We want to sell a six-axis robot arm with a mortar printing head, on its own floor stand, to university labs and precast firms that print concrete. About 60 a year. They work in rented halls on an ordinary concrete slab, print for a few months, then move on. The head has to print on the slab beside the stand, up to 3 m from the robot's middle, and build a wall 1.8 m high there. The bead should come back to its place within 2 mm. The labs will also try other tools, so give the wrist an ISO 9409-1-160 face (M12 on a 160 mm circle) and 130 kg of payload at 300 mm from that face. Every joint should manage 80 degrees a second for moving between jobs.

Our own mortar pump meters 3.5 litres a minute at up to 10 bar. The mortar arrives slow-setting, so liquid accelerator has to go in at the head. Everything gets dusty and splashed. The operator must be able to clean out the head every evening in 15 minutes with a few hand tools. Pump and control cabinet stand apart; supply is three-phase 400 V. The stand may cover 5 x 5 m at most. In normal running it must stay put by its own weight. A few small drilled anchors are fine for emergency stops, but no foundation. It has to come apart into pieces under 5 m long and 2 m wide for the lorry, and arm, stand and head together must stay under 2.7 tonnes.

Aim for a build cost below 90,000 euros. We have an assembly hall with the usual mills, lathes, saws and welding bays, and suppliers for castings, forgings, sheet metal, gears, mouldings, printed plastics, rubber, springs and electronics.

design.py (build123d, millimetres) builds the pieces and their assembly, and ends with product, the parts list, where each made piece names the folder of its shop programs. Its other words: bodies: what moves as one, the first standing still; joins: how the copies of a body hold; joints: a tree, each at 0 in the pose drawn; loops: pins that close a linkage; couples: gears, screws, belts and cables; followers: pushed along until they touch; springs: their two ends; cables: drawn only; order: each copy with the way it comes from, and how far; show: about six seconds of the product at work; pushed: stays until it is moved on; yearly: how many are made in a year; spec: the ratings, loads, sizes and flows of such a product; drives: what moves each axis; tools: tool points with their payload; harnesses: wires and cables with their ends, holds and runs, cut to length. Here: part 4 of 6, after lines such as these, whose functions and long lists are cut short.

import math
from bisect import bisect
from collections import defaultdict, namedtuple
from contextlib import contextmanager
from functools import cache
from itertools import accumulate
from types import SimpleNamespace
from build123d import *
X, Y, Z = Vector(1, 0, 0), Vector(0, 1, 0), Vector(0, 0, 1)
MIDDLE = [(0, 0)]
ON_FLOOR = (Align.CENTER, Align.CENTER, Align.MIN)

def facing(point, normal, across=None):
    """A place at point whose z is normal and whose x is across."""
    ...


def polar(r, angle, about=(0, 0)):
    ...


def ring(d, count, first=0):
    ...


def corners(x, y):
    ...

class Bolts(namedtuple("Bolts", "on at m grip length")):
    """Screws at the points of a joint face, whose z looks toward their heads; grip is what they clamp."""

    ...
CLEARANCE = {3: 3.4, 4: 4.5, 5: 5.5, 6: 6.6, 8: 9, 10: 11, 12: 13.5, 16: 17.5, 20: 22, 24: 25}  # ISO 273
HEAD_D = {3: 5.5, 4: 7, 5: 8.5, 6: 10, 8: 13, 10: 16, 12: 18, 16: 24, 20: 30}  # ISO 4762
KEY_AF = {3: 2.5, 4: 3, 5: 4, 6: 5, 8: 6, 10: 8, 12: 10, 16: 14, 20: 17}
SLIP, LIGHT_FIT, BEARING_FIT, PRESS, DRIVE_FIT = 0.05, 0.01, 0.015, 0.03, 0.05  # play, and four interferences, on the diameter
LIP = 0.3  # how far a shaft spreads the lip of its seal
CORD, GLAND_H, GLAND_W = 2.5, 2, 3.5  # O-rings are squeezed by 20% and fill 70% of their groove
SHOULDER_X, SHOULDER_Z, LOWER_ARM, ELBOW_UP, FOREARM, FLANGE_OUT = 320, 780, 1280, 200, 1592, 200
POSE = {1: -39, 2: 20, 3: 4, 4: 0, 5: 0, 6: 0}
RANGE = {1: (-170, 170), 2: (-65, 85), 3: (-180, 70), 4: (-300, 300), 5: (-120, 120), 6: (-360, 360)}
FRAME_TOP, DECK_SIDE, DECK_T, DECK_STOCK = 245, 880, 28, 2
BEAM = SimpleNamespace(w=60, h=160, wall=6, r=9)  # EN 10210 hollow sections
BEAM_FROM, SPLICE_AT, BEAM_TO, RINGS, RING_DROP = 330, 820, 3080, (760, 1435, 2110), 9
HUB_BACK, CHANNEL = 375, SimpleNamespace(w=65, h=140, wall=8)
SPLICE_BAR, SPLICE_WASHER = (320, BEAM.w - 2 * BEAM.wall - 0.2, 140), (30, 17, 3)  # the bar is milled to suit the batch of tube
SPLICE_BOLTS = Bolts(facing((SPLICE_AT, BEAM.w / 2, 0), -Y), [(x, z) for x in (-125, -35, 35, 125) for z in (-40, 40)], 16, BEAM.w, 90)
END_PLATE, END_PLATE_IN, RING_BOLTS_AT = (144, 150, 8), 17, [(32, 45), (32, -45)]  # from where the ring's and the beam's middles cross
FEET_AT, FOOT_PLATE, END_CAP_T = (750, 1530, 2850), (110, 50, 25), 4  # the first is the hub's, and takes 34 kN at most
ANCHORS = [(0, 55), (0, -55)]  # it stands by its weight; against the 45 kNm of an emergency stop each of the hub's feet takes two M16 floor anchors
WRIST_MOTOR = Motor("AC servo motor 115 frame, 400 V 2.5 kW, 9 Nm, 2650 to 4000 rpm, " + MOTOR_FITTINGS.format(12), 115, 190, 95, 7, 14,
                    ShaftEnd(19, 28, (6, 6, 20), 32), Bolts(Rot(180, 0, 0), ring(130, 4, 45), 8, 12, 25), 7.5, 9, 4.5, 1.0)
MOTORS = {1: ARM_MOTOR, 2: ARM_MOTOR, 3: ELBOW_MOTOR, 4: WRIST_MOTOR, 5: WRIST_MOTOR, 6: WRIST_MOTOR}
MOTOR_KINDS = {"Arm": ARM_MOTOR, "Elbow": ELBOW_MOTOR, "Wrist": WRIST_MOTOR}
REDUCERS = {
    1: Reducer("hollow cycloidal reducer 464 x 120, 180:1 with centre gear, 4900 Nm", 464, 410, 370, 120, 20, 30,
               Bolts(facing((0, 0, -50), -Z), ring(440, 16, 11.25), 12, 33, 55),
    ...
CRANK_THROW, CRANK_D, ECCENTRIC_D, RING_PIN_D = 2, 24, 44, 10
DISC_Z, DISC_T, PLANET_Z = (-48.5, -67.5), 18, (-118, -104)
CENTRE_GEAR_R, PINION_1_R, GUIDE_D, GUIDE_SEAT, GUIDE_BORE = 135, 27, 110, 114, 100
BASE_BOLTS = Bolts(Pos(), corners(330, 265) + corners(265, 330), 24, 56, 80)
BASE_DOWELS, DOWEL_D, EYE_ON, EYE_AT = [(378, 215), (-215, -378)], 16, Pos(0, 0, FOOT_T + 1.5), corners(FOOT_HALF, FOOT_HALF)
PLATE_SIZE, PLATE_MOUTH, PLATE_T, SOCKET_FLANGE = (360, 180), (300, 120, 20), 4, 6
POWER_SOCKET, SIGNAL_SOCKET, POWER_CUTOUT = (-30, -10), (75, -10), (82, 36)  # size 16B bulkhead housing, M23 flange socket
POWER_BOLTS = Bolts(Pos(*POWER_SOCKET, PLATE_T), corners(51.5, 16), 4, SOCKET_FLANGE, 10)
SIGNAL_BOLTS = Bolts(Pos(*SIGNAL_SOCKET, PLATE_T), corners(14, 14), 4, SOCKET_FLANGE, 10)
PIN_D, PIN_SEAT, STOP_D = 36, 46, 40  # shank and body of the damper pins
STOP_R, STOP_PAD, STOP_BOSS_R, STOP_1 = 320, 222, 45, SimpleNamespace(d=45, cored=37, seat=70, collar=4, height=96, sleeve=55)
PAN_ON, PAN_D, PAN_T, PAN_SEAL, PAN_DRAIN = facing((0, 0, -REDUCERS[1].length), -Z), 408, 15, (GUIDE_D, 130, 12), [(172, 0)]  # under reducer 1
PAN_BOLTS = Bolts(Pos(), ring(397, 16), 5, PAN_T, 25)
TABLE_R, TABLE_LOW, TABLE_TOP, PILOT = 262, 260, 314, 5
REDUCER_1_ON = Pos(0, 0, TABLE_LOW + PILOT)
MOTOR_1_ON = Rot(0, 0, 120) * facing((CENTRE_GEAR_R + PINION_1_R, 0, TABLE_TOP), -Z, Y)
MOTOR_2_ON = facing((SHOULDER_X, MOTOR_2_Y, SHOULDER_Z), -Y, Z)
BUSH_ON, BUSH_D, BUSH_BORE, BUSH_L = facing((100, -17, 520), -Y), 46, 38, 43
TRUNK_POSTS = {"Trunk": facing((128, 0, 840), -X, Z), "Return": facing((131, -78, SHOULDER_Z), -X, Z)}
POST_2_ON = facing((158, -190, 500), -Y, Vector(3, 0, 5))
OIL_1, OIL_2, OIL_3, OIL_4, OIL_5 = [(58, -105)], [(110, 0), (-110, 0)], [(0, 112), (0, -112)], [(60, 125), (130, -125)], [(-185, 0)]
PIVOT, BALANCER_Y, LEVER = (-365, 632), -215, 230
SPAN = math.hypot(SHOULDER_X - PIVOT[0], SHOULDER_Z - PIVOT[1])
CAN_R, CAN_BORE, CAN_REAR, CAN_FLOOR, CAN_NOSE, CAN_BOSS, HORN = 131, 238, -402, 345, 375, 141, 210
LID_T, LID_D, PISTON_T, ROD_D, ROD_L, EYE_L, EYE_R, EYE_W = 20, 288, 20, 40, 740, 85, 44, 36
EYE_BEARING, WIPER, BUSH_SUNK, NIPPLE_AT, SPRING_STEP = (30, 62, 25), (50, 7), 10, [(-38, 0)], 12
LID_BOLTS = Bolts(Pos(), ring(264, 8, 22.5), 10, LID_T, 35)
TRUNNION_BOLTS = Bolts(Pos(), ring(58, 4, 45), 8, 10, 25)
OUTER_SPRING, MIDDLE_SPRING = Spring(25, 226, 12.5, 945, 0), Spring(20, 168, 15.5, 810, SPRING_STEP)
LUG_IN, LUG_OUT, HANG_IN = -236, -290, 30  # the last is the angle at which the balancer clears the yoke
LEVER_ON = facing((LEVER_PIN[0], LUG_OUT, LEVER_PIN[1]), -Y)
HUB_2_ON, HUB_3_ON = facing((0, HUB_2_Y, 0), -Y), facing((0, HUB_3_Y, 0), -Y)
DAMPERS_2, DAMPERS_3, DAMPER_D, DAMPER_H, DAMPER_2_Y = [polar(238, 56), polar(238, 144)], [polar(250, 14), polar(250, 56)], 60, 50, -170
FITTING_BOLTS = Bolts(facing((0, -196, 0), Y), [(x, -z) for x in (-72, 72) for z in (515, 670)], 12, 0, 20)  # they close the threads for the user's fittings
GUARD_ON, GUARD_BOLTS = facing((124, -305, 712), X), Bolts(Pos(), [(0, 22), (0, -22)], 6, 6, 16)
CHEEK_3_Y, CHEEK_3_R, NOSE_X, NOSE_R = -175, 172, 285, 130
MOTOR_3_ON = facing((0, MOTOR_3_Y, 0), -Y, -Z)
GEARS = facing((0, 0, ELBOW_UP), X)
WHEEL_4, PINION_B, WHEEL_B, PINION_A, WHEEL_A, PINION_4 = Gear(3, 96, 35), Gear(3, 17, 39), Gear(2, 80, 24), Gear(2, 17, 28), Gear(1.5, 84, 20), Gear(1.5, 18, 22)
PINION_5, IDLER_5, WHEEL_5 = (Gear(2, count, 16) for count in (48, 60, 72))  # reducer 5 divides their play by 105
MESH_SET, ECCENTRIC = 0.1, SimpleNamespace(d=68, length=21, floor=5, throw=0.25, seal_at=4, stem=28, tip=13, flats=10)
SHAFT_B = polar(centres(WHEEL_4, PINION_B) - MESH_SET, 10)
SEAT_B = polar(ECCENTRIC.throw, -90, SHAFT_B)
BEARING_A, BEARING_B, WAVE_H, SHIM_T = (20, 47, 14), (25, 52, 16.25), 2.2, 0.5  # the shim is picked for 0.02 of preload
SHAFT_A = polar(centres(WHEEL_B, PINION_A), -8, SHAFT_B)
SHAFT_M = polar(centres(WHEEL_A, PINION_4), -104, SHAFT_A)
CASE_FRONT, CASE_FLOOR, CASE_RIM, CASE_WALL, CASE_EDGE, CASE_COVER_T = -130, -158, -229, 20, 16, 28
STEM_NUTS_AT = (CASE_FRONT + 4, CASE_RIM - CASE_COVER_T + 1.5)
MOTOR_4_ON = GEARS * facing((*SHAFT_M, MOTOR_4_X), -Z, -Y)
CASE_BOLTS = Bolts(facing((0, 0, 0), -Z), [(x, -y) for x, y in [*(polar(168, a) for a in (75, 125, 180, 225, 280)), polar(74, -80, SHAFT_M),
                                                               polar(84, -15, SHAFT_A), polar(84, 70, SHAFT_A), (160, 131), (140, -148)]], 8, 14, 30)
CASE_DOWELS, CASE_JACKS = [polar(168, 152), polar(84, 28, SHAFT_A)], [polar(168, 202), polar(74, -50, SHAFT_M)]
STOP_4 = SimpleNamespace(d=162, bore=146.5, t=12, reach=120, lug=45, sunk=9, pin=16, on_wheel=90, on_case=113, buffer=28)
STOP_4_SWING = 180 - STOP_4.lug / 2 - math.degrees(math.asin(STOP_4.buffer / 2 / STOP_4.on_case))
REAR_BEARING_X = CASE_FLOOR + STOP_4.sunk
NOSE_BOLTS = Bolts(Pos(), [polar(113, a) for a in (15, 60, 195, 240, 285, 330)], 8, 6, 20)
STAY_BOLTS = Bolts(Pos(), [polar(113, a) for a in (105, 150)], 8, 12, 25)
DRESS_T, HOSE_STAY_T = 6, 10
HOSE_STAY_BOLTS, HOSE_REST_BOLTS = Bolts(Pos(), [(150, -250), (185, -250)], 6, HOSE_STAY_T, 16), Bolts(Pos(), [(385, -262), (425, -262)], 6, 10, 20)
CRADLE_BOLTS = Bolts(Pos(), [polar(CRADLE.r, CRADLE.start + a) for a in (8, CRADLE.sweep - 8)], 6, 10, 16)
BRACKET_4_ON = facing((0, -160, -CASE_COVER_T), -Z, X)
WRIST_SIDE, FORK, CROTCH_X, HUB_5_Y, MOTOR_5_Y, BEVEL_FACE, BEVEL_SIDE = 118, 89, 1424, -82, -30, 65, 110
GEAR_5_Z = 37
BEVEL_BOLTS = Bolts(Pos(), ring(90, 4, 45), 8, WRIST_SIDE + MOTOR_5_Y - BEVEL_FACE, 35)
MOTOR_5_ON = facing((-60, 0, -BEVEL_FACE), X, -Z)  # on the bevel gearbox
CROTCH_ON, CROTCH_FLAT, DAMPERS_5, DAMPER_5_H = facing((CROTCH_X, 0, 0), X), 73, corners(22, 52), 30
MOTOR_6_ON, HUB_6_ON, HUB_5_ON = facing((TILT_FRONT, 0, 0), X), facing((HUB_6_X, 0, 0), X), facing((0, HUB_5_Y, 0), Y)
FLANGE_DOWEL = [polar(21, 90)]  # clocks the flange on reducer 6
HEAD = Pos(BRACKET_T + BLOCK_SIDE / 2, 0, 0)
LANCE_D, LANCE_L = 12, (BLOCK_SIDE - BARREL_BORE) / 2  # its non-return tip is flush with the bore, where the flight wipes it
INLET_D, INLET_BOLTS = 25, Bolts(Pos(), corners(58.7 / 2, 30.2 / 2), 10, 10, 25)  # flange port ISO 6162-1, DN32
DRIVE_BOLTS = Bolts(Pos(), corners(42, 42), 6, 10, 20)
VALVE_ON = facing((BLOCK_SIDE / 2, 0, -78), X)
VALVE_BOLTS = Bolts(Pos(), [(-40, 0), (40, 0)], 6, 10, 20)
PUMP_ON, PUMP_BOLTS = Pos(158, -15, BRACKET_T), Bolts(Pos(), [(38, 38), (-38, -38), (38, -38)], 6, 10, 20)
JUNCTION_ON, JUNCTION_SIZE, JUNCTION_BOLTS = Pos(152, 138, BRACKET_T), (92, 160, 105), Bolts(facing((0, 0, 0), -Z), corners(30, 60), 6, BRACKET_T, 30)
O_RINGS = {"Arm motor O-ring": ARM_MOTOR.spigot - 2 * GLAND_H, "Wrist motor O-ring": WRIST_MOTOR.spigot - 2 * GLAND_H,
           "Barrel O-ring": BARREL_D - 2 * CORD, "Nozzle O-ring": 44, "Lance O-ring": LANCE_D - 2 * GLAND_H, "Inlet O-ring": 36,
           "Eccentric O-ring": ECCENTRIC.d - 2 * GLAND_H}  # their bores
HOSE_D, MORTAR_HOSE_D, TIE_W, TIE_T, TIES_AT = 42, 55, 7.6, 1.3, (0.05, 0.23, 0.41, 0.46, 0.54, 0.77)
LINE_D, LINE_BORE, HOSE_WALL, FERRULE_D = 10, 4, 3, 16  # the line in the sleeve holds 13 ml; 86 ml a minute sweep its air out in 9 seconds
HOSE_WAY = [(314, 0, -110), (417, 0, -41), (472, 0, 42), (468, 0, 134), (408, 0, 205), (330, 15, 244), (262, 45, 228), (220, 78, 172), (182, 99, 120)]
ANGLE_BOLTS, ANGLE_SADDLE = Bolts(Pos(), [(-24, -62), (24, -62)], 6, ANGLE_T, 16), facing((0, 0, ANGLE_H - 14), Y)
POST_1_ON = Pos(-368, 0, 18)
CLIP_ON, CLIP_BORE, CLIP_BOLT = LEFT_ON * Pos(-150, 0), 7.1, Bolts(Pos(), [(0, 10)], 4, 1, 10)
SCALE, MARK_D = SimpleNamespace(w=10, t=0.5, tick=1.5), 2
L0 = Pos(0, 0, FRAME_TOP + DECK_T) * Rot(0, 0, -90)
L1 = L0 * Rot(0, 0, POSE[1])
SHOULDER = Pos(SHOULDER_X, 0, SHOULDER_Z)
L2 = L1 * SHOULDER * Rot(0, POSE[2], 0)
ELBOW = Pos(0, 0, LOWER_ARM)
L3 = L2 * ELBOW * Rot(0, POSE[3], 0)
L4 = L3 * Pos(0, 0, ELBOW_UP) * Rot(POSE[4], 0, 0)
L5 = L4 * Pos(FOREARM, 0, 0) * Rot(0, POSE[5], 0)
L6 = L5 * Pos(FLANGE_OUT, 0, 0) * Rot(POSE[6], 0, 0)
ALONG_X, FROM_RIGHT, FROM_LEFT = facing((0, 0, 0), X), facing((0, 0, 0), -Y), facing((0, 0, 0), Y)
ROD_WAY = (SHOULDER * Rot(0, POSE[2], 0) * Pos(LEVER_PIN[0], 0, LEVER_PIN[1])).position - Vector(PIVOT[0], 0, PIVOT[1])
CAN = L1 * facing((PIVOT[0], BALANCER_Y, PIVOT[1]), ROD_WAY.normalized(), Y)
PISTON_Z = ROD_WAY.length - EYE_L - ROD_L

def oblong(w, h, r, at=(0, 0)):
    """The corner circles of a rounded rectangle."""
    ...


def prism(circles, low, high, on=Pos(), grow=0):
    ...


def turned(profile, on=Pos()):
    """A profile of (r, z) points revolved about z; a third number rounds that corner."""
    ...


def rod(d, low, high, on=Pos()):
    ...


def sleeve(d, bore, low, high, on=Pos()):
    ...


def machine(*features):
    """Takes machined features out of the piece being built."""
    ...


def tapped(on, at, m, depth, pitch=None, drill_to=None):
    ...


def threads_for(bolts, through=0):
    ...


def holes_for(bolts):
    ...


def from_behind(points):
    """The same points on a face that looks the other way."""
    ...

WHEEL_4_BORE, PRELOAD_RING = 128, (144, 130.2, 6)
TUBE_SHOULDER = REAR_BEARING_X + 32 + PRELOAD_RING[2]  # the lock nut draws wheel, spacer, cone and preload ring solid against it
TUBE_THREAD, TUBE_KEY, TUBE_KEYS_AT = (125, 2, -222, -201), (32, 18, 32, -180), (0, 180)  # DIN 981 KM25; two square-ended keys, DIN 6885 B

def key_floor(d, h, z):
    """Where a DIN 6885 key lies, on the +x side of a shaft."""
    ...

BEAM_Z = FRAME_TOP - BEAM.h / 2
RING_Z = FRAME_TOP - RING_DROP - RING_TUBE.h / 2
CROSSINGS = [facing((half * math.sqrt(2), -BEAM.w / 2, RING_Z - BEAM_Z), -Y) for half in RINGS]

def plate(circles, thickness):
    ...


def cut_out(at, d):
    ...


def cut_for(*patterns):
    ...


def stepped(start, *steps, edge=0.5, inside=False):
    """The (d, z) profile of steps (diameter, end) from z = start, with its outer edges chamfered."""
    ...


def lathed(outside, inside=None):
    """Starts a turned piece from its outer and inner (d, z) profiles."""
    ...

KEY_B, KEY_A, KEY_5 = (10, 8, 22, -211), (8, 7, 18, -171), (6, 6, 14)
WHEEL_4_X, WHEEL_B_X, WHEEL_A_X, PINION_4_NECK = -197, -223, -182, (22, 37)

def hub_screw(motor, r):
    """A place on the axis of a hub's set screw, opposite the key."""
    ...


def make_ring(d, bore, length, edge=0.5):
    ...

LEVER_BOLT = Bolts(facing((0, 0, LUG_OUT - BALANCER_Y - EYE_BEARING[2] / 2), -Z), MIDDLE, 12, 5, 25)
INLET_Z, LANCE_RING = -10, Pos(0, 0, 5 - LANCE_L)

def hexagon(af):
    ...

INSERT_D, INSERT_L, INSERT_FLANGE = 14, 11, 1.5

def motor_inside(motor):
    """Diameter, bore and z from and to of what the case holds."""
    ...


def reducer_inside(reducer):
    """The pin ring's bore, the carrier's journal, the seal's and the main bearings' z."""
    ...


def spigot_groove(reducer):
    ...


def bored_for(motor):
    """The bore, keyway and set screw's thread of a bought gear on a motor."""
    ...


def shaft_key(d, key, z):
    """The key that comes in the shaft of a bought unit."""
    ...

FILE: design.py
def make_bevel_case():
    with BuildPart() as case:
        add([prism(oblong(BEVEL_SIDE, BEVEL_SIDE, 3, (-5, 0)), -BEVEL_FACE - 58, -4), rod(BEVEL_SIDE - 2, -4, 0), rod(60 - SLIP, 0, 12)])
        for room in (rod(25.1, -BEVEL_FACE, 12), rod(70, -BEVEL_FACE - 35, -BEVEL_FACE + 36.2), rod(70, 0, 60, MOTOR_5_ON), rod(WRIST_MOTOR.spigot, 0, 8, MOTOR_5_ON)):
            add(room, mode=Mode.SUBTRACT)
        machine(threads_for(BEVEL_BOLTS), threads_for(WRIST_MOTOR.bolts.moved(MOTOR_5_ON)))
    return case.part


def make_bevel_pinion():
    with BuildPart() as pinion:
        add([rod(WRIST_MOTOR.end.hub, 0, 30), turned([(0, 24), (29.8, 24), (29.8, 30), (17.8, 42), (0, 42)])])
        bored_for(WRIST_MOTOR)
    return pinion.part


def make_bevel_shaft():
    low = BEVEL_BOLTS.grip + GEAR_5_Z
    with BuildPart() as shaft:
        add([turned([(0, 36), (29.8, 36), (29.8, 30), (17.8, 18), (0, 18)], Pos(0, 0, -BEVEL_FACE)), rod(25, -35, low), rod(20 + PRESS, low, low + PINION_5.width)])
        add(shaft_key(20, KEY_5, low + PINION_5.width / 2))
    return shaft.part


# ---------------------------------------------------------------- Bought: the head's units

GEARBOX_H, ADAPTER_H, HEAD_MOTOR_H, HEAD_MOTOR_SIDE = 125, 22, 145, 86
HEAD_SOCKETS = [(HEAD_MOTOR_SIDE / 2 + 14, 0, GEARBOX_H + ADAPTER_H + z) for z in (120, 18)]
PUMP_OUTLET, PUMP_INLET, PUMP_SOCKET = facing((-54, 118, 160), Z), facing((0, -20, 165), Z), Pos(20, 14, 177)
VALVE_PORT, VALVE_SOCKET = Pos(0, -70, 104), facing((38, -20, 92), X)
SENSOR_ON = facing((0, 30, 48), Y)
GLANDS = {**{name: Pos(*at, JUNCTION_SIZE[2] + 12) for name, at in (("drive", (-22, 10)), ("resolver", (-22, 36)), ("pump", (22, -50)), ("valve", (22, -15)))},
          **{name: facing((-JUNCTION_SIZE[0] / 2 - 12, y, 14), -X) for name, y in (("sensor", 61), ("control", 37), ("feedback", 13), ("power", -11))}}


def make_screw_gearbox():
    with BuildPart() as gearbox:
        add([prism(oblong(100, 100, 8), 0, DRIVE_BOLTS.grip), rod(70 - SLIP, -3, 0)])
        add(turned([(0, 10), (47, 10), (47, 44), (45, 45), (45, 47), (48, 48), (48, 112), (45, 114), (45, GEARBOX_H), (0, GEARBOX_H)]))
        add([rod(25.1, -3, 40), rod(72, 39.9, 100)], mode=Mode.SUBTRACT)
        machine(holes_for(DRIVE_BOLTS))
    return gearbox.part


def make_gearbox_shaft():
    with BuildPart() as shaft:
        add([rod(20 - SLIP, -36, -8), rod(25, -8, 40), rod(70, 40, 99.9), shaft_key(20, (*KEY_5[:2], 25), -22)])
    return shaft.part


def make_motor_adapter():
    with BuildPart() as adapter:
        add(prism(oblong(HEAD_MOTOR_SIDE + 8, HEAD_MOTOR_SIDE + 8, 8), GEARBOX_H, GEARBOX_H + ADAPTER_H))
    return adapter.part


def make_screw_motor():
    low = GEARBOX_H + ADAPTER_H
    with BuildPart() as motor:
        with Locations((0, 0, low)):
            Box(HEAD_MOTOR_SIDE, HEAD_MOTOR_SIDE, HEAD_MOTOR_H, align=ON_FLOOR)
        chamfer(motor.edges().filter_by(Axis.Z), 9)
        chamfer(motor.faces().sort_by(Axis.Z)[-1].edges(), 4)
        for z in (low + 32, low + 92):  # seams of the front shield and the resolver's cap
            add(rod(2 * HEAD_MOTOR_SIDE, z, z + 1) - prism(oblong(HEAD_MOTOR_SIDE - 2, HEAD_MOTOR_SIDE - 2, 17), z, z + 1), mode=Mode.SUBTRACT)
        add(prism(oblong(46, 70, 5), 0, 8, facing((HEAD_MOTOR_SIDE / 2, 0, low + 102), X)))
        add([rod(18, -16, 0, facing(p, X)) for p in HEAD_SOCKETS])
    return motor.part


def make_dosing_pump():
    with BuildPart() as pump:
        add([prism(oblong(94, 94, 9), 0, PUMP_BOLTS.grip), turned([(0, -72), (30, -72, 6), (30, 5), (41, 5), (41, 100), (46, 100), (46, 165, 8), (0, 165)])])
        add([prism([(-12, 25, 16), (*tuple(PUMP_OUTLET.position)[:2], 22)], 116, PUMP_OUTLET.position.Z), rod(16, -20, 0, PUMP_SOCKET)])
        machine(holes_for(PUMP_BOLTS), tapped(PUMP_OUTLET, MIDDLE, 20, 16, 1.5), tapped(PUMP_INLET, MIDDLE, 10, 12, 1))
    return pump.part


def make_injection_valve():
    with BuildPart() as valve:
        add([prism(oblong(100, 36, 6), 0, VALVE_BOLTS.grip), prism(oblong(56, 32, 6), 0, 20), prism(oblong(60, 112, 8, (0, -36)), 16, 76), rod(LANCE_D - SLIP, -LANCE_L, 0)])
        add(sleeve(LANCE_D, O_RINGS["Lance O-ring"], -GLAND_W / 2, GLAND_W / 2, LANCE_RING), mode=Mode.SUBTRACT)
        add([prism(oblong(58, 62, 14, (0, -12)), 76, 112), rod(40, -30, 0, VALVE_PORT), rod(14, -10, 0, VALVE_SOCKET)])
        machine(holes_for(VALVE_BOLTS), tapped(VALVE_PORT, MIDDLE, 20, 16, 1.5))
        for passage in (rod(5, -LANCE_L, 52), rod(5, -57, 0, VALVE_PORT), rod(4, 0, 70, facing((0, 0, 49), -Y))):
            add(passage, mode=Mode.SUBTRACT)
    return valve.part


HOSE_ENDS = VALVE_ON * VALVE_PORT, HEAD.inverse() * ALONG_X * PUMP_ON * PUMP_OUTLET
HOSE_LINE = Edge.make_spline([(HOSE_ENDS[0] * Pos(0, 0, 20)).position, *map(Vector, HOSE_WAY), (HOSE_ENDS[1] * Pos(0, 0, 20)).position], [X, -X])


def along_hose(d, bore):
    mouth = Plane(HOSE_LINE @ 0, z_dir=X)
    return Solid.sweep(Wire.make_circle(d / 2, mouth), HOSE_LINE, [Wire.make_circle(bore / 2, mouth)])


def make_accelerator_hose():
    """The pressure line, with swaged ends."""
    with BuildPart() as hose:
        add(along_hose(LINE_D, LINE_BORE))
        add([turned([(LINE_BORE / 2 - 0.2, -14), (10, -14), (10, 0), (17, 0), (17, 10), (FERRULE_D / 2, 10), (FERRULE_D / 2, 24), (LINE_BORE / 2 - 0.2, 24)], on) for on in HOSE_ENDS], clean=False)
    return hose.part

def make_hose_sleeve():
    """It guards the line and stays dry; its cuffs sit on the line's ferrules."""
    with BuildPart() as guard:
        add(along_hose(HOSE_D, HOSE_D - 2 * HOSE_WALL))
        add([sleeve(HOSE_D + 6, FERRULE_D, 10, 26, on) for on in HOSE_ENDS], clean=False)
    return guard.part


def make_hose_tie():
    """Ties keep the sleeve on the hose."""
    with BuildPart() as tie:
        with BuildSketch():
            Circle(HOSE_D / 2 + TIE_T)
            with Locations((HOSE_D / 2 + 3, 0)):
                Rectangle(6, 7)
                Rectangle(6 - 2 * TIE_T, 7 - 2 * TIE_T, mode=Mode.SUBTRACT)
            Circle(HOSE_D / 2 - LIP, mode=Mode.SUBTRACT)
        extrude(amount=TIE_W / 2, both=True)
    return tie.part


def make_junction_box():
    with BuildPart() as box:
        plate(oblong(*JUNCTION_SIZE[:2], 8), JUNCTION_SIZE[2])
        fillet(box.faces().sort_by(Axis.Z)[-1].edges(), 4)
        add(prism(oblong(200, 200, 1), 84, 85) - prism(oblong(*JUNCTION_SIZE[:2], 8), 84, 85, grow=-1), mode=Mode.SUBTRACT)
        add([rod(20, -14, 0, on) for on in GLANDS.values()])
        for p in corners(JUNCTION_SIZE[0] / 2 - 10, JUNCTION_SIZE[1] / 2 - 10):  # heads of the lid's screws
            add(turned([(0, 0), (4, 0), (4, 3, 2), (0, 3)], Pos(*p, JUNCTION_SIZE[2])))
            extrude(Pos(*p, JUNCTION_SIZE[2] + 1) * hexagon(3), 2, Z, mode=Mode.SUBTRACT)
        add(prism(oblong(*JUNCTION_SIZE[:2], 8), 18, JUNCTION_SIZE[2] - 4, grow=-4), mode=Mode.SUBTRACT)
        machine(threads_for(JUNCTION_BOLTS))
    return box.part


INLET_TAIL = facing((0, -85, 48), -Y)


def make_inlet_elbow():
    groove = O_RINGS["Inlet O-ring"] + 2 * CORD
    with BuildPart() as elbow:
        plate(oblong(80, 52, 10), INLET_BOLTS.grip)
        add([prism(oblong(42, 60, 8), 20, 76), rod(40, 0, 20), turned([(0, -60), (20, -60), (20, -40), (31, -36), (31, 0), (0, 0)], INLET_TAIL)])
        for passage in (rod(INLET_D, 0, 55), rod(32, -100, 0, INLET_TAIL), sleeve(groove, groove - 2 * GLAND_W, 0, GLAND_H)):
            add(passage, mode=Mode.SUBTRACT)
        machine(tapped(SENSOR_ON, MIDDLE, 20, 18, 1.5), holes_for(INLET_BOLTS))
    return elbow.part


def make_pressure_sensor():
    with BuildPart() as sensor:
        extrude(hexagon(27), 10, Z)
        add([rod(20, -14, 0), rod(24, 10, 48), rod(12, 48, 58)])
    return sensor.part


def make_outlet_insert():
    with BuildPart() as insert:
        add([rod(INSERT_D, -INSERT_L, 0), rod(INSERT_D + 6, -INSERT_FLANGE, 0)])
        add(rod(10, -INSERT_L, 0), mode=Mode.SUBTRACT)
    return insert.part


def make_hose_cartridge():
    with BuildPart() as fitting:
        extrude(hexagon(13), 6, Z)
        add(rod(10, -10, 8))
        cut_out(MIDDLE, 6)
    return fitting.part


def make_filler_cap():
    with BuildPart() as cap:
        lathed([(33, -12), (35.4, -9), (33.6, -8), (35.4, -5), (33.6, -4), (33.6, 0), (46, 0), (46, 9), (44, 10)])
    return cap.part


def make_bush(d, length, flange_d, flange_t, bore):
    with BuildPart() as bush:
        lathed(stepped(-length, (d + DRIVE_FIT, 0), (flange_d, flange_t)), [(bore, -length), (bore, flange_t)])
    return bush.part


# ---------------------------------------------------------------- Bought: standard parts

def make_cap_screw(m, length):
    with BuildPart() as screw:
        lathed([(m - 1, -length), (m, 0.5 - length), (m, 0), (HEAD_D[m], 0), (HEAD_D[m], 0.9 * m), (HEAD_D[m] - 0.2 * m, m)])
        extrude(Pos(0, 0, 0.45 * m) * hexagon(KEY_AF[m]), m, Z, mode=Mode.SUBTRACT)
    return screw.part


def make_set_screw(m, length):
    with BuildPart() as screw:
        lathed(stepped(-length, (m, 0), edge=0.6))
        extrude(hexagon(m / 2), min(6, length / 2), -Z, mode=Mode.SUBTRACT)
    return screw.part


def make_hexagon_bolt(bolts, af, height):
    with BuildPart() as bolt:
        extrude(hexagon(af), height, Z)
        add(rod(bolts.m, -bolts.length, 0))
    return bolt.part


def make_nut(m, af, height):
    with BuildPart() as nut:
        extrude(hexagon(af), height, Z)
        cut_out(MIDDLE, m)
    return nut.part


def make_pin(d, low, high):
    with BuildPart() as pin:
        lathed(stepped(low, (d, high), edge=min(0.1 * d, 1.2)))
    return pin.part


def make_key(w, h, length):
    with BuildPart() as key:
        plate([((length - w) / 2, 0, w / 2), ((w - length) / 2, 0, w / 2)], h)
    return key.part


def make_tube_key():
    w, h, length, _ = TUBE_KEY
    with BuildPart() as key:
        Box(length, w, h, align=ON_FLOOR)
    return key.part


def make_eye_bolt():
    with BuildPart() as bolt:
        add(turned([(0, -30), (10, -30), (10, 0), (20, 0), (20, 6), (4.5, 14), (0, 14)]))
        with Locations(Location((0, 0, 35), (90, 0, 0))):
            Torus(28, 8)
    return bolt.part


def make_levelling_foot():
    with BuildPart() as foot:
        lathed([(150, 0), (150, 14), (74, 14), (50, 24), (24, 24), (24, 140)])
        cut_out(ANCHORS, 18)
        extrude(Pos(0, 0, 24) * hexagon(27), 12, Z)
    return foot.part


def make_cable_clamp(bore, height, m):
    """A hinged, rubber-lined ring on a stem; the bundle runs along x."""
    with BuildPart() as clamp:
        extrude(hexagon(HEAD_D[m]), height - bore / 2, Z)
        add([rod(m, -1.5 * m, 0), rod(bore + 8, -10, 10, facing((0, 0, height), X)), prism(oblong(16, bore + 24, 3), height - 4, height + 4)])
        add(rod(bore, -10, 10, facing((0, 0, height), X)), mode=Mode.SUBTRACT)
    return clamp.part


def make_wire_clip():
    loop = facing((0, 0, CLIP_BORE / 2 + 1.2), X)
    with BuildPart() as clip:
        add([prism(oblong(10, 18, 1, (0, 7)), 0, CLIP_BOLT.grip), rod(CLIP_BORE + 2, -5, 5, loop)])
        add(rod(CLIP_BORE, -5, 5, loop), mode=Mode.SUBTRACT)
        cut_for(CLIP_BOLT)
    return clip.part


def make_oil_plug():
    with BuildPart() as plug:
        lathed(stepped(-14, (20, 0), (25, 4)))
        extrude(Pos(0, 0, 4) * hexagon(10), 7.5, -Z, mode=Mode.SUBTRACT)
    return plug.part


def make_damper():
    return make_ring(DAMPER_D, STOP_D - 1, DAMPER_H)  # under size, so that it grips its pin


def make_wrist_damper():
    with BuildPart() as damper:
        add(turned([(0, -12), (5, -12), (5, 0), (20, 0), (20, DAMPER_5_H, 3), (0, DAMPER_5_H)]))
    return damper.part


def make_o_ring(bore, cord=CORD):
    with BuildPart() as seal:
        Torus((bore + cord) / 2, cord / 2)
    return seal.part


def make_shaft_seal(shaft, d, width):
    r, outer = shaft / 2, d / 2 + 0.1  # its rubber coat is oversize
    with BuildPart() as seal:
        add(turned([(r + 2, 0), (outer, 0), (outer, width), (outer - 2.5, width), (outer - 2.5, 2.5), (r + 4, 2.5), (r + 3, width - 1), (r - LIP, width - 1), (r - LIP, width - 3)]))
    return seal.part


def make_bearing_ring(bore, d, width, outer, taper=0, track=0, corner=0):
    """One ring of a ball or roller bearing; the rolling elements count with the outer ring, or with the inner one if it is tapered. track: the depth of the balls' groove, by which a floating ring is led."""
    race = bore + (0.6 if taper else 0.32) * (d - bore) + 0.08 * outer
    balls = [(race / 2, 0.25 * width), (race / 2 + track, width / 2, 0.2 * width), (race / 2, 0.75 * width)] if track else []
    side = d / 2 if outer else bore / 2
    with BuildPart() as part:
        add(turned([(side, 0), ((race - taper) / 2, 0), *balls, ((race + taper) / 2, width), (side, width)]))
        if corner:
            fillet(part.edges().filter_by(GeomType.CIRCLE).group_by(SortBy.RADIUS)[-1 if outer else 0], corner)
    return part.part


def make_circlip(clip):
    """It thins toward its two lugs."""
    out = 1 if clip.groove < clip.size else -1
    floor = clip.groove / 2
    lugs = [polar(floor + out * 0.55 * clip.lug, -90 + side * 17) for side in (1, -1)]
    with BuildPart() as circlip:
        with BuildSketch():
            with Locations((0, 0.2 * out * clip.band)):
                if out < 0:
                    Circle(floor + clip.band)
                Circle(floor + 0.8 * out * clip.band, mode=Mode.ADD if out > 0 else Mode.SUBTRACT)
            with Locations(*lugs):
                Circle(0.44 * clip.lug)
                Circle(0.2 * clip.lug, mode=Mode.SUBTRACT)
            Circle(floor, mode=Mode.SUBTRACT if out > 0 else Mode.INTERSECT)
            Rectangle(0.15 * clip.size, clip.size, align=(Align.CENTER, Align.MAX), mode=Mode.SUBTRACT)
        extrude(amount=clip.t)
    return circlip.part


def make_wave_washer():
    t, turns = 0.6, range(0, 360, 10)
    rims = [Edge.make_spline([(*polar(d / 2, a), (WAVE_H - t) / 2 * (1 + math.cos(math.radians(3 * a)))) for a in turns], periodic=True) for d in (39.2, 46.6)]
    with BuildPart() as washer:
        extrude(Face.make_surface_from_curves(*rims), t, Z)
    return washer.part


def make_grease_nipple():
    with BuildPart() as nipple:
        lathed([(4.8, -5.5), (6, -4.9), (6, 3), (4.9, 4.4), (4.9, 5.8), (6.5, 6.8), (6.5, 7.9), (3.2, 10.5)])
        extrude(hexagon(7), 3, Z)
        add(rod(2.5, -5.5, 3), mode=Mode.SUBTRACT)
    return nipple.part


def make_rod_wiper():
    (d, width), r = WIPER, ROD_D / 2
    with BuildPart() as wiper:
        add(turned([(r + 1, 0), (d / 2 + 0.1, 0), (d / 2 + 0.1, width), (r + 2, width), (r + 0.5, width + 3), (r - LIP, width + 3), (r - LIP, width + 1)]))
    return wiper.part


def make_scale(d):
    """A strip on a drum of this diameter about z, with its zero on +x."""
    r = d / 2 + 0.03
    tick = math.degrees(SCALE.tick / r)
    with BuildPart() as strip:
        revolve(Rot(0, 0, -11 * tick) * Pos(r + SCALE.t / 2, 0) * Face.make_rect(SCALE.t, SCALE.w, Plane.XZ), Axis.Z, 22 * tick)
        for k in range(-10, 11):
            with Locations(Rot(0, 0, k * tick) * Pos(r + SCALE.t, 0, SCALE.w / 2)):
                Box(0.4, 0.4, SCALE.w * (0.8 if k % 5 else 1.2 if k else 1.7), mode=Mode.SUBTRACT)
    return strip.part


def make_lock_nut():
    with BuildPart() as nut:
        lathed([(148, 0), (160, 4), (160, 21)], [(125, 0), (125, 21)])
        with PolarLocations(80, 4):
            Box(12, 14, 50, mode=Mode.SUBTRACT)
    return nut.part


def make_power_socket():
    with BuildPart() as socket:
        add([prism(oblong(114, 44, 4), 0, SOCKET_FLANGE), prism(oblong(93, 43, 5), 0, 28), prism(oblong(POWER_CUTOUT[0] - 2, POWER_CUTOUT[1] - 2, 3), -12, 0)])
        add(prism(oblong(84, 35, 3), 14, 28), mode=Mode.SUBTRACT)
        add([rod(8, -28, 28, facing((x, 0, 10), Y)) for x in (-25, 25)])  # pins of the locking levers
        cut_out(POWER_BOLTS.at, CLEARANCE[4])
    return socket.part


def make_signal_socket():
    with BuildPart() as socket:
        add([prism(oblong(38, 38, 4), 0, SOCKET_FLANGE), rod(23, -12, 24)])
        add(rod(19, 12, 24), mode=Mode.SUBTRACT)
        cut_out(SIGNAL_BOLTS.at, CLEARANCE[4])
    return socket.part


def fitted(spring):
    return CAN_FLOOR - PISTON_Z - 2 * spring.raised


def make_coil_spring(spring):
    with BuildPart() as coil:
        add(sleeve(spring.outer, spring.outer - 2 * spring.wire, 0, fitted(spring)))
    return coil.part


def make_outer_spring():
    return make_coil_spring(OUTER_SPRING)


def make_middle_spring():
    return make_coil_spring(MIDDLE_SPRING)


# ---------------------------------------------------------------- Where each copy goes, in the order of assembly

PLACES, BODIES, JOINS, STEPS = defaultdict(list), defaultdict(list, base=[]), [], [[]]
JOINTS, COUPLES = [], []


def point(place, *p):
    return [round(v, 3) for v in (place * Pos(*p or (0, 0, 0))).position]


def way_of(place, way=Z):
    return [round(v, 6) for v in (place * Pos(way)).position - place.position]


def copies(name, body, *places):
    names = [f"{name}-{len(PLACES[name]) + k + 1}" for k in range(len(places))]
    PLACES[name] += places
    BODIES[body] += names
    return names


def step(names, place, way=Z, travel=60, **more):
    """Brings copies in from a way of place, or along a path of moves given from their seat outward."""
    how = {"path": [way_of(place, move) for move in way]} if isinstance(way, list) else {"from": way_of(place, way), "travel": travel}
    STEPS[-1].append({"put": names, **how, **more})
    return names


def put(name, body, place, way=Z, travel=60, **joined):
    """One copy at its place; press="Shaft-1" and the like name its joins."""
    copy = step(copies(name, body, place), place, way, travel)[0]
    JOINS.extend([copy, other, how] for how, others in joined.items() for other in ([others] if isinstance(others, str) else others))
    return copy


def screw_in(bolts, link, body, singly=False, travel=0):
    seat = link * bolts.seat
    screws = copies(f"Screw M{bolts.m}x{bolts.length}", body, *(seat * Pos(*p) for p in bolts.at))
    for names in [[name] for name in screws] if singly else [screws]:
        step(names, seat, Z, travel or bolts.length + 2)
    return screws


def plug(on, at, body):
    step(copies("Screw plug", body, *(on * Pos(*p) for p in at)), on, Z, 20)


@contextmanager
def group(name, place, way=Z, travel=200, **more):
    STEPS.append([])
    yield
    steps = STEPS.pop()
    STEPS[-1].append({"group": name, "steps": steps})
    step([f"@{name}"], place, way, travel, **more)


def hinge(name, on, moves, place, way=Z, **more):
    JOINTS.append({"name": name, "type": "hinge", "on": on, "moves": moves, "at": point(place), "axis": way_of(place, way), **more})


def couple(follows, drive, ratio, *between, **more):
    COUPLES.append({"follows": follows, "drive": drive, "ratio": ratio, "between": list(between), **more})


def in_mesh(turn, gear, at, mate, mate_at):
    """How far the mate is turned to mesh with a gear that stands turned so."""
    toward = math.degrees(math.atan2(mate_at[1] - at[1], mate_at[0] - at[0]))
    return toward + 180 + ((toward - turn) * gear.teeth + 180) / mate.teeth


MOTOR_AT, MOTOR_PARTS, MOTOR_GEARS, EARTH_SCREWS = {}, {}, {}, {}


def fit_motor(axis, on, body, gear, turn=0):
    motor, rotor = MOTORS[axis], f"rotor {axis}"
    kind = next(f"{name} motor" for name, other in MOTOR_KINDS.items() if other is motor)
    with group(f"motor {axis}", on, -Z, 130):
        unit = copies(f"Motor {axis} case", body, on) + copies(f"{kind} rotor", rotor, shaft := on * Rot(0, 0, turn))
        for part in ("stator", "brake", "resolver"):
            unit += copies(f"{kind} {part}", body, on)
        step(unit + copies(f"{kind} bearing", body, *(on * Pos(0, 0, z) for z in motor_inside(motor).bearings_at)), on)
        put("Arm motor O-ring" if axis < 4 else "Wrist motor O-ring", body, on * Pos(0, 0, 3.25), Z, 20)
        put(gear, rotor, shaft, press=unit[1])
        put("Hub screw", rotor, shaft * hub_screw(motor, motor.end.d / 2 + 6), Z, 20)
    screw_in(motor.bolts, on, body, True, motor.length + 30)
    hinge(rotor, body, rotor, on)
    MOTOR_AT[axis], MOTOR_PARTS[axis], MOTOR_GEARS[gear] = on, unit[:2], motor


def fit_reducer(axis, case, case_body, carrier, carrier_body, way, turned_by=0, more=()):
    """turned_by: how far the carrier stands turned in the case."""
    reducer, name = REDUCERS[axis], f"Reducer {axis}"
    inside = reducer_inside(reducer)
    unit = copies(f"{name} case", case_body, case) + copies(f"{name} carrier", carrier_body, carrier)
    unit += copies(f"{name} main bearing", case_body, *(case * Pos(0, 0, low) for low, _ in inside.bearings))
    unit += copies(f"{name} seal", case_body, case * facing((0, 0, inside.seal[1]), -Z))
    if axis > 1:
        unit += copies(f"{name} O-ring", case_body, case * spigot_groove(reducer))
    if reducer.pins:
        throw = 90 - reducer.pins * turned_by
        cranks = [carrier * Pos(*p) * Rot(0, 0, throw) for p in ring(2 * reducer.crank, 3)]
        for letter, on in zip("abc", cranks):
            unit += copies(f"{name} crankshaft", f"crank {axis}{letter}", on)
            hinge(f"crank {axis}{letter}", carrier_body, f"crank {axis}{letter}", on)
            if axis == 1:
                couple(f"crank 1{letter}", "centre gear", -reducer.sun / (reducer.crank - reducer.sun), unit[-1], "Reducer 1 centre gear-1", unit=True)
            else:
                couple(f"crank {axis}{letter}", f"rotor {axis}", -reducer.pins / reducer.ratio, unit[-1], f"{name} input gear-1", unit=True)
        for letter, z, side in zip("ab", DISC_Z, (1, -1)):
            unit += copies(f"{name} disc", f"disc {axis}{letter}", carrier * facing((*polar(side * CRANK_THROW, throw), z), Z * side))
            hinge(f"disc {axis}{letter}", f"crank {axis}a", f"disc {axis}{letter}", cranks[0] * Pos(side * CRANK_THROW, 0, z))
            couple(f"disc {axis}{letter}", f"crank {axis}a", -1, unit[-1], f"{name} crankshaft-1", unit=True)
    step(unit + list(more), case, way, 220)


def fit_bearing(name, on, outer_body, inner_body, way=Z, seat=None, shaft=None, travel=60):
    rings = step(copies(f"{name} outer ring", outer_body, on) + copies(f"{name} inner ring", inner_body, on), on, way, travel)
    JOINS.extend([race, other, "press"] for race, other in zip(rings, (seat, shaft)) if other)
    return rings


def fit_key(name, body, shaft_on, d, key, shaft, way=Z):
    put(name, body, shaft_on * key_floor(d, key[1], key[3]), way, 20, press=shaft)  # tapped into a closed P9 seat, and drawn at its size


LINKS = ("base", "turning frame", "lower arm", "elbow", "forearm", "wrist", "head")
for number, (link, about) in enumerate(((L1, Z), (L2, Y), (L3, Y), (L4, X), (L5, Y), (L6, X)), 1):
    hinge(f"axis {number}", LINKS[number - 1], LINKS[number], link, about, range=[end - POSE[number] for end in RANGE[number]])


def build_floor_frame():
    quarters = [Rot(0, 0, 90 * k) for k in range(4)]
    diagonals = [turn * Rot(0, 0, -135) for turn in quarters]
    beams, under_beam = [on * Pos(0, 0, BEAM_Z) for on in diagonals], Pos(0, 0, -BEAM.h / 2 - FOOT_PLATE[2])
    with group("floor frame", Pos()):
        put("Deck plate", "base", L0 * Pos(0, 0, -DECK_T))
        stubs = [put("Hub beam", "base", on, -Z, weld="Deck plate-1") for on in beams]  # MAG fillet welds
        for turn, pair in zip(quarters, zip(stubs, stubs[1:] + stubs[:1])):
            put("Hub channel", "base", turn * facing((0, -HUB_BACK, FRAME_TOP - CHANNEL.h / 2), -Y), Z, 100, weld=[*pair, "Deck plate-1"])
        for k, on in enumerate(beams, 1):
            put("Foot plate", "base", on * under_beam * Pos(FEET_AT[0], 0), -Z, weld=stubs[k - 1])
            put("Splice bar", "base", on, X, 260)
            with group(f"outrigger {k}", on, X, 260):
                beam = put("Diagonal beam", "base", on)
                put("Beam cap", "base", on * facing((BEAM_TO, 0, 0), X), weld=beam)
                for x in FEET_AT[1:]:
                    put("Foot plate", "base", on * under_beam * Pos(x, 0), -Z, weld=beam)
            for name, web, travel in (("Splice bolt", on * SPLICE_BOLTS.seat, 95), ("Splice nut", on * SPLICE_BOLTS.on * Rot(180, 0, 0), 35)):
                step(copies("Splice washer", "base", *(web * Pos(*p) for p in SPLICE_BOLTS.at)), web, Z, 35)
                step(copies(name, "base", *(web * Pos(*p, SPLICE_WASHER[2]) for p in SPLICE_BOLTS.at)), web, Z, travel)
        for name, half, crossing in zip(("Inner ring tube", "Middle ring tube", "Outer ring tube"), RINGS, CROSSINGS):
            far_side = crossing * Pos(0, 0, -BEAM.w - END_PLATE[2])
            for k, turn in enumerate(quarters):
                with group(f"{name.lower()} {k + 1}", Pos()):
                    tube = put(name, "base", turn * Pos(0, -half, RING_Z))
                    put("Ring end plate", "base", beams[k] * far_side, weld=tube)
                    put("Ring end plate", "base", beams[(k + 1) % 4] * crossing, -Z, weld=tube)
            for on in beams:
                screw_in(Bolts(crossing, RING_BOLTS_AT, 12, END_PLATE[2], 90), on, "base")
                step(copies("Ring nut", "base", *(on * far_side * facing((*p, 0), -Z) for p in RING_BOLTS_AT)), on, Y, 20)
        feet = [on * Pos(x, 0, 0) for on in diagonals for x in FEET_AT]
        for k, on in enumerate(feet, 1):
            with group(f"foot {k}", on, -Z, 100):
                put("Levelling foot", "base", on)
                put("Foot nut", "base", on * Pos(0, 0, FRAME_TOP - BEAM.h - FOOT_PLATE[2] - 21.5), Z, 110)


def build_shoulder():
    reducer = REDUCERS[1]
    couple("centre gear", "axis 1", reducer.pins * (reducer.crank - reducer.sun) / reducer.sun, "Reducer 1 centre gear-1", "Reducer 1 carrier-1", unit=True)
    with group("shoulder", L0):  # built upside down
        put("Turning frame", "turning frame", L1)
        put("Cable guide", "turning frame", L1, -Z, 200, press="Turning frame-1")
        fit_reducer(1, L0 * REDUCER_1_ON, "base", L1 * REDUCER_1_ON, "turning frame", -Z, POSE[1], more=copies("Reducer 1 centre gear", "centre gear", L1 * REDUCER_1_ON))
        screw_in(reducer.hub_bolts, L1 * REDUCER_1_ON, "turning frame")
        with group("oil pan", pan := L0 * REDUCER_1_ON * PAN_ON):
            put("Guide seal", "base", pan * facing((0, 0, PAN_T), -Z), -Z, press=put("Oil pan", "base", pan))
            plug(pan * Pos(0, 0, PAN_T), PAN_DRAIN, "base")
        screw_in(PAN_BOLTS, pan, "base")
        with group("base", L0, -Z):
            put("Base", "base", L0)
            put("Stop pin", "base", stop := L0 * Pos(-STOP_R, 0, STOP_PAD), Z, 80, press="Base-1")
            put("Stop sleeve", "base", stop * Pos(0, 0, STOP_1.collar), Z, 100, press="Stop pin-1")
            step(copies("Eye bolt", "base", *(L0 * EYE_ON * Pos(*p) * Rot(0, 0, 70) for p in EYE_AT)), L0)
            put("Base cable clamp", "base", L0 * POST_1_ON, [Z * 12.5, X * 400, -Z * 220])
        screw_in(reducer.case_bolts, L0 * REDUCER_1_ON, "base")
    for p in BASE_DOWELS:
        put("Base dowel", "base", L0 * Pos(*p, -20), press="Deck plate-1")
    for p in BASE_BOLTS.at:
        put("Base washer", "base", L0 * Pos(*p, BASE_BOLTS.grip - 4))
        put("Base bolt", "base", L0 * Pos(*p, BASE_BOLTS.grip), Z, 90)
    plug(L1 * Pos(0, 0, TABLE_TOP), OIL_1, "turning frame")
    fit_motor(1, L1 * MOTOR_1_ON, "turning frame", "Reducer 1 pinion")
    hinge("centre gear", "turning frame", "centre gear", L1 * REDUCER_1_ON)
    couple("rotor 1", "centre gear", CENTRE_GEAR_R / PINION_1_R, "Reducer 1 pinion-1", "Reducer 1 centre gear-1", unit=True)
    put("Cable bush", "turning frame", L1 * BUSH_ON, press="Turning frame-1")  # its barb springs out behind the web
    put("Shoulder cable clamp", "turning frame", L1 * POST_2_ON)
    for name, on in TRUNK_POSTS.items():
        put(f"{name} cable clamp", "turning frame", L1 * on, Z, 25)


def fit_dampers(on, at, body, casting):
    for k, seat in enumerate((on * Pos(*p) for p in at), 1):
        with group(f"{body} damper {k}", seat, Z, 60):
            put("Damper pin", body, seat, press=casting)
            put("Damper", body, seat, -Z, 100)


def build_lower_arm():
    case = L1 * SHOULDER * HUB_2_ON
    couple("rotor 2", "axis 2", -REDUCERS[2].ratio, "Reducer 2 input gear-1", "Reducer 2 carrier-1", unit=True)
    fit_reducer(2, case, "turning frame", L2 * HUB_2_ON, "lower arm", Z, -POSE[2])
    screw_in(REDUCERS[2].case_bolts, case, "turning frame")
    with group("lower arm", L2, -Y):
        put("Lower arm", "lower arm", L2)
        put("Lever pin", "lower arm", L2 * LEVER_ON, Z, 100, press="Lower arm-1")  # the lug's inner face lies on a ring anvil
        fit_dampers(L2 * FROM_LEFT * Pos(0, 0, DAMPER_2_Y), [(x, -z) for x, z in DAMPERS_2], "lower arm", "Lower arm-1")
        put("Hose guard", "lower arm", L2 * GUARD_ON)
        screw_in(GUARD_BOLTS, L2 * GUARD_ON, "lower arm")
        screw_in(FITTING_BOLTS, L2, "lower arm")
    screw_in(REDUCERS[2].hub_bolts, L2 * HUB_2_ON, "lower arm")
    fit_motor(2, L1 * MOTOR_2_ON, "turning frame", "Reducer 2 input gear")
    plug(L1 * MOTOR_2_ON * Rot(180, 0, 0), OIL_2, "turning frame")


SPRINGS = {"Outer spring": OUTER_SPRING, "Middle spring": MIDDLE_SPRING}


def build_balancer():
    piston, rear = CAN * Pos(0, 0, PISTON_Z), CAN * facing((0, 0, CAN_REAR), -Z)
    eye, pin = CAN * facing((0, 0, ROD_WAY.length), X, Z), L2 * LEVER_ON
    # Closed in a press, and its rod jacked out. With its tail raised, its eye slides onto the lever pin; then it swings down into the yoke
    with group("balancer", L1, [Y * 40, -X * 150, Z * 400], turn={"at": point(pin), "axis": way_of(L1, Y), "angle": HANG_IN}):
        housing = put("Balancer housing", "balancer", CAN)
        put("Rod bush", "balancer", CAN * Pos(0, 0, CAN_NOSE - BUSH_SUNK), press=housing)
        put("Rod wiper", "balancer", CAN * Pos(0, 0, CAN_NOSE - WIPER[1]), press=housing)
        for side in (X, -X):
            put("Trunnion bush", "balancer", CAN * facing(side * CAN_BOSS, side), press=housing)
        with group("rod", CAN, Z, ROD_L):
            rod_eye = put("Rod eye", "piston", eye)
            fit_bearing("Rod eye bearing", eye * Pos(0, 0, -EYE_BEARING[2] / 2), "piston", "lower arm", seat=rod_eye)
            put("Eye circlip", "piston", eye * Pos(0, 0, EYE_BEARING[2] / 2), snap=rod_eye)
            put("Grease nipple", "piston", eye * Pos(*NIPPLE_AT[0], EYE_W / 2))
            put("Balancer rod", "piston", piston, -Z)
        for name, spring in SPRINGS.items():
            put(name, "balancer", piston * Pos(0, 0, spring.raised), -Z, 760)
        with group("piston", piston, -Z, 120):  # its way is greased
            put("Guide ring", "piston", piston, -Z, 30, snap=put("Balancer piston", "piston", piston))
        screw_in(Bolts(facing((0, 0, 0), -Z), MIDDLE, 20, PISTON_T, 60), piston, "piston")
        put("Balancer lid", "balancer", rear)
        screw_in(LID_BOLTS, rear, "balancer")
    for side in (Y, -Y):
        put("Trunnion pin", "turning frame", horn := L1 * facing(Vector(PIVOT[0], BALANCER_Y, PIVOT[1]) + side * HORN, side), Z, 120)
        screw_in(TRUNNION_BOLTS, horn, "turning frame")
    put("Pin washer", "lower arm", pin * LEVER_BOLT.on)
    screw_in(LEVER_BOLT, pin, "lower arm")
    plug(rear * Pos(0, 0, LID_T), MIDDLE, "balancer")
    hinge("balancer", "turning frame", "balancer", CAN, X)
    JOINTS.append({"name": "piston", "type": "slide", "on": "balancer", "moves": "piston", "at": point(CAN, 0, 0, CAN_NOSE), "axis": way_of(CAN),
                   "range": [SPAN - LEVER - ROD_WAY.length - 1, math.hypot(SPAN, LEVER) - ROD_WAY.length]})  # from the upright arm to the one that lies on its damper


def fit_eccentric(which, on, nut_on):
    with group(f"{which} eccentric", on, Z, 120):
        put("Eccentric ring", "elbow", on)
        put("Eccentric O-ring", "elbow", on * Pos(0, 0, ECCENTRIC.seal_at), -Z, 40)
    put("Eccentric nut", "elbow", nut_on, Z, 30)

def build_elbow():
    gears, tube = L3 * GEARS, L4 * ALONG_X
    nose, rim, wheel_face = gears * Pos(0, 0, NOSE_X), gears * Pos(0, 0, CASE_RIM), WHEEL_4_X + WHEEL_4.width
    turn_b = in_mesh(POSE[4], WHEEL_4, (0, 0), PINION_B, SHAFT_B)
    turn_a = in_mesh(turn_b, WHEEL_B, SHAFT_B, PINION_A, SHAFT_A)
    shaft_b, shaft_a = gears * Pos(*SHAFT_B) * Rot(0, 0, turn_b), gears * Pos(*SHAFT_A) * Rot(0, 0, turn_a)
    couple("rotor 3", "axis 3", REDUCERS[3].ratio, "Reducer 3 input gear-1", "Reducer 3 carrier-1", unit=True)
    with group("upper arm", L3, Y):
        housing = put("Elbow housing", "elbow", L3)
        front = fit_bearing("Front tube bearing", gears * Pos(0, 0, NOSE_X - 47), "elbow", "forearm", seat=housing)
        put("Nose seal", "elbow", nose * Rot(180, 0, 0), -Z, press=housing)
        with group("dress plate", nose):
            put("Dress plate", "elbow", nose)
            put("Hose stay", "elbow", outer := nose * Pos(0, 0, DRESS_T))
            screw_in(HOSE_STAY_BOLTS, outer, "elbow")
            put("Hose rest", "elbow", outer * Pos(0, 0, HOSE_STAY_T))
            screw_in(HOSE_REST_BOLTS, outer * Pos(0, 0, HOSE_STAY_T), "elbow")
            put("Hose cradle", "elbow", outer)
            screw_in(CRADLE_BOLTS, outer, "elbow")
        screw_in(NOSE_BOLTS, nose, "elbow")
        put("Conduit stay", "elbow", outer)
        screw_in(STAY_BOLTS, nose, "elbow")
        shaft = put("Tube shaft", "forearm", tube, Z, 600, press=front[1])
        put("Preload ring", "forearm", tube * facing((0, 0, TUBE_SHOULDER), -Z), Z, 160)
        fit_bearing("Rear tube bearing", gears * facing((0, 0, REAR_BEARING_X + 32), -Z), "elbow", "forearm", seat=housing, travel=150)  # its cone slides up to the preload ring
        put("Stop dowel", "elbow", stop := gears * Pos(0, STOP_4.on_case, REAR_BEARING_X - STOP_4.t), -Z, 100, press=housing)
        put("Stop buffer", "elbow", stop, -Z, 100)
        put("Wheel spacer", "forearm", tube * Pos(0, 0, wheel_face), -Z, 120)
        put("Stop ring", "stop ring", stop_ring := gears * Pos(0, 0, wheel_face + 0.5), -Z, 120)
        fit_eccentric("front", gears * facing((*SEAT_B, CASE_FLOOR + BEARING_B[2] + ECCENTRIC.floor), -Z, -X), gears * Pos(*SEAT_B, STEM_NUTS_AT[0]))
        with group("lay shaft a", gears, -Z, 140):  # its front bearing slides into an H7 seat, and the wave washer holds it on the floor
            lay_a = put("First lay shaft", "lay shaft a", shaft_a)
            fit_key("First wheel key", "lay shaft a", shaft_a, 25, KEY_A, lay_a)
            put("First wheel", "lay shaft a", shaft_a * Pos(0, 0, WHEEL_A_X), press=lay_a)
            fit_bearing("Bearing 6204", shaft_a * Pos(0, 0, CASE_FLOOR), "elbow", "lay shaft a", shaft=lay_a)
        with group("lay shaft b", gears, -Z, 140):
            lay_b = put("Second lay shaft", "lay shaft b", shaft_b)
            fit_key("Second wheel key", "lay shaft b", shaft_b, 32, KEY_B, lay_b)
            fit_bearing("Lay bearing", shaft_b * facing((0, 0, CASE_FLOOR + BEARING_B[2]), -Z), "elbow", "lay shaft b", -Z, shaft=lay_b)
        for turn in TUBE_KEYS_AT:
            fit_key("Tube key", "forearm", tube * Rot(0, 0, turn), WHEEL_4_BORE, TUBE_KEY, shaft, [Z * 15, -X * 120])
        with group("axis 4 wheel", tube, -Z, 120):  # shrunk on; when it is cold, the nut drives it home with 800 Nm, 47 kN
            wheel = put("Axis 4 wheel", "forearm", tube * Pos(0, 0, WHEEL_4_X), press=shaft)
            put("Stop dowel", "forearm", tube * facing((0, STOP_4.on_wheel, wheel_face + STOP_4.t), -Z), -Z, press=wheel)
        put("Lock nut", "forearm", tube * facing((0, 0, WHEEL_4_X), -Z), Z, 80)
        put("Second wheel", "lay shaft b", shaft_b * Pos(0, 0, WHEEL_B_X), -Z, press=lay_b)  # shrunk on
        fit_bearing("Floating bearing", shaft_a * Pos(0, 0, CASE_RIM - BEARING_A[2]), "elbow", "lay shaft a", -Z, shaft=lay_a)  # it slides in the cover, on a wave washer
        fit_bearing("Lay bearing", shaft_b * Pos(0, 0, CASE_RIM - BEARING_B[2]), "elbow", "lay shaft b", -Z, shaft=lay_b)
        for p in CASE_DOWELS:
            put("Cover dowel", "elbow", rim * Pos(*p, -12), -Z, press=housing)
        with group("gear cover", gears, -Z):
            cover, floor_b = put("Gear cover", "elbow", rim), -BEARING_B[2] - SHIM_T
            put("Tail seal", "elbow", rim * Pos(0, 0, -12), press=cover)
            fit_eccentric("rear", rim * Pos(*SEAT_B, floor_b - ECCENTRIC.floor), gears * facing((*SEAT_B, STEM_NUTS_AT[1]), -Z))
            put("Bearing shim", "elbow", rim * Pos(*SHAFT_B, floor_b))
            put("Wave washer", "elbow", rim * Pos(*SHAFT_A, -BEARING_A[2] - WAVE_H))
        screw_in(CASE_BOLTS, rim, "elbow")
        plug(rim * facing((0, 0, 2 - CASE_COVER_T), -Z), from_behind(OIL_4), "elbow")
        put("Cable bracket", "elbow", rim * BRACKET_4_ON, [Z * 20, -Y * 250])
        screw_in(ANGLE_BOLTS, rim * BRACKET_4_ON, "elbow")
        fit_reducer(3, L3 * HUB_3_ON, "elbow", L2 * ELBOW * HUB_3_ON, "lower arm", Z, POSE[3])
        screw_in(REDUCERS[3].case_bolts, L3 * HUB_3_ON, "elbow")
        fit_dampers(L3 * facing((0, CHEEK_3_Y, 0), -Y), DAMPERS_3, "elbow", housing)
    screw_in(REDUCERS[3].hub_bolts, L2 * ELBOW * HUB_3_ON, "lower arm")
    plug(L3 * MOTOR_3_ON * Rot(180, 0, 0), OIL_3, "elbow")
    fit_motor(3, L3 * MOTOR_3_ON, "elbow", "Reducer 3 input gear")
    fit_motor(4, L3 * MOTOR_4_ON, "elbow", "Axis 4 pinion", -90 - in_mesh(turn_a, WHEEL_A, SHAFT_A, PINION_4, SHAFT_M))
    for body, on in (("lay shaft a", shaft_a), ("lay shaft b", shaft_b)):
        hinge(body, "elbow", body, on * Pos(0, 0, CASE_FLOOR))
    hinge("stop ring", "elbow", "stop ring", stop_ring, range=[-STOP_4_SWING, STOP_4_SWING])
    couple("lay shaft b", "axis 4", -WHEEL_4.teeth / PINION_B.teeth, "Second lay shaft-1", "Axis 4 wheel-1")
    couple("lay shaft a", "lay shaft b", -WHEEL_B.teeth / PINION_A.teeth, "First lay shaft-1", "Second wheel-1")
    couple("rotor 4", "lay shaft a", WHEEL_A.teeth / PINION_4.teeth, "Axis 4 pinion-1", "First wheel-1")


def build_tilt_housing():
    reducer, case = REDUCERS[6], L5 * HUB_6_ON
    carrier = L6 * Pos(-FLANGE_OUT, 0, 0) * HUB_6_ON
    with group("tilt housing", L5, X, 260):
        put("Tilt housing", "wrist", L5)
        with group("drive 6", L5, X, 220):
            put("Motor plate", "wrist", L5 * MOTOR_6_ON)
            fit_motor(6, L5 * MOTOR_6_ON, "wrist", "Reducer 6 input gear")
        fit_reducer(6, case, "wrist", carrier, "head", Z)
        screw_in(reducer.case_bolts, case, "wrist")
        put("Flange dowel", "head", carrier * Pos(*FLANGE_DOWEL[0], -8), press="Reducer 6 carrier-1")
        put("Tool flange", "head", carrier)
        screw_in(reducer.hub_bolts, carrier, "head")
    couple("rotor 6", "axis 6", reducer.ratio, "Reducer 6 input gear-1", "Reducer 6 carrier-1", unit=True)
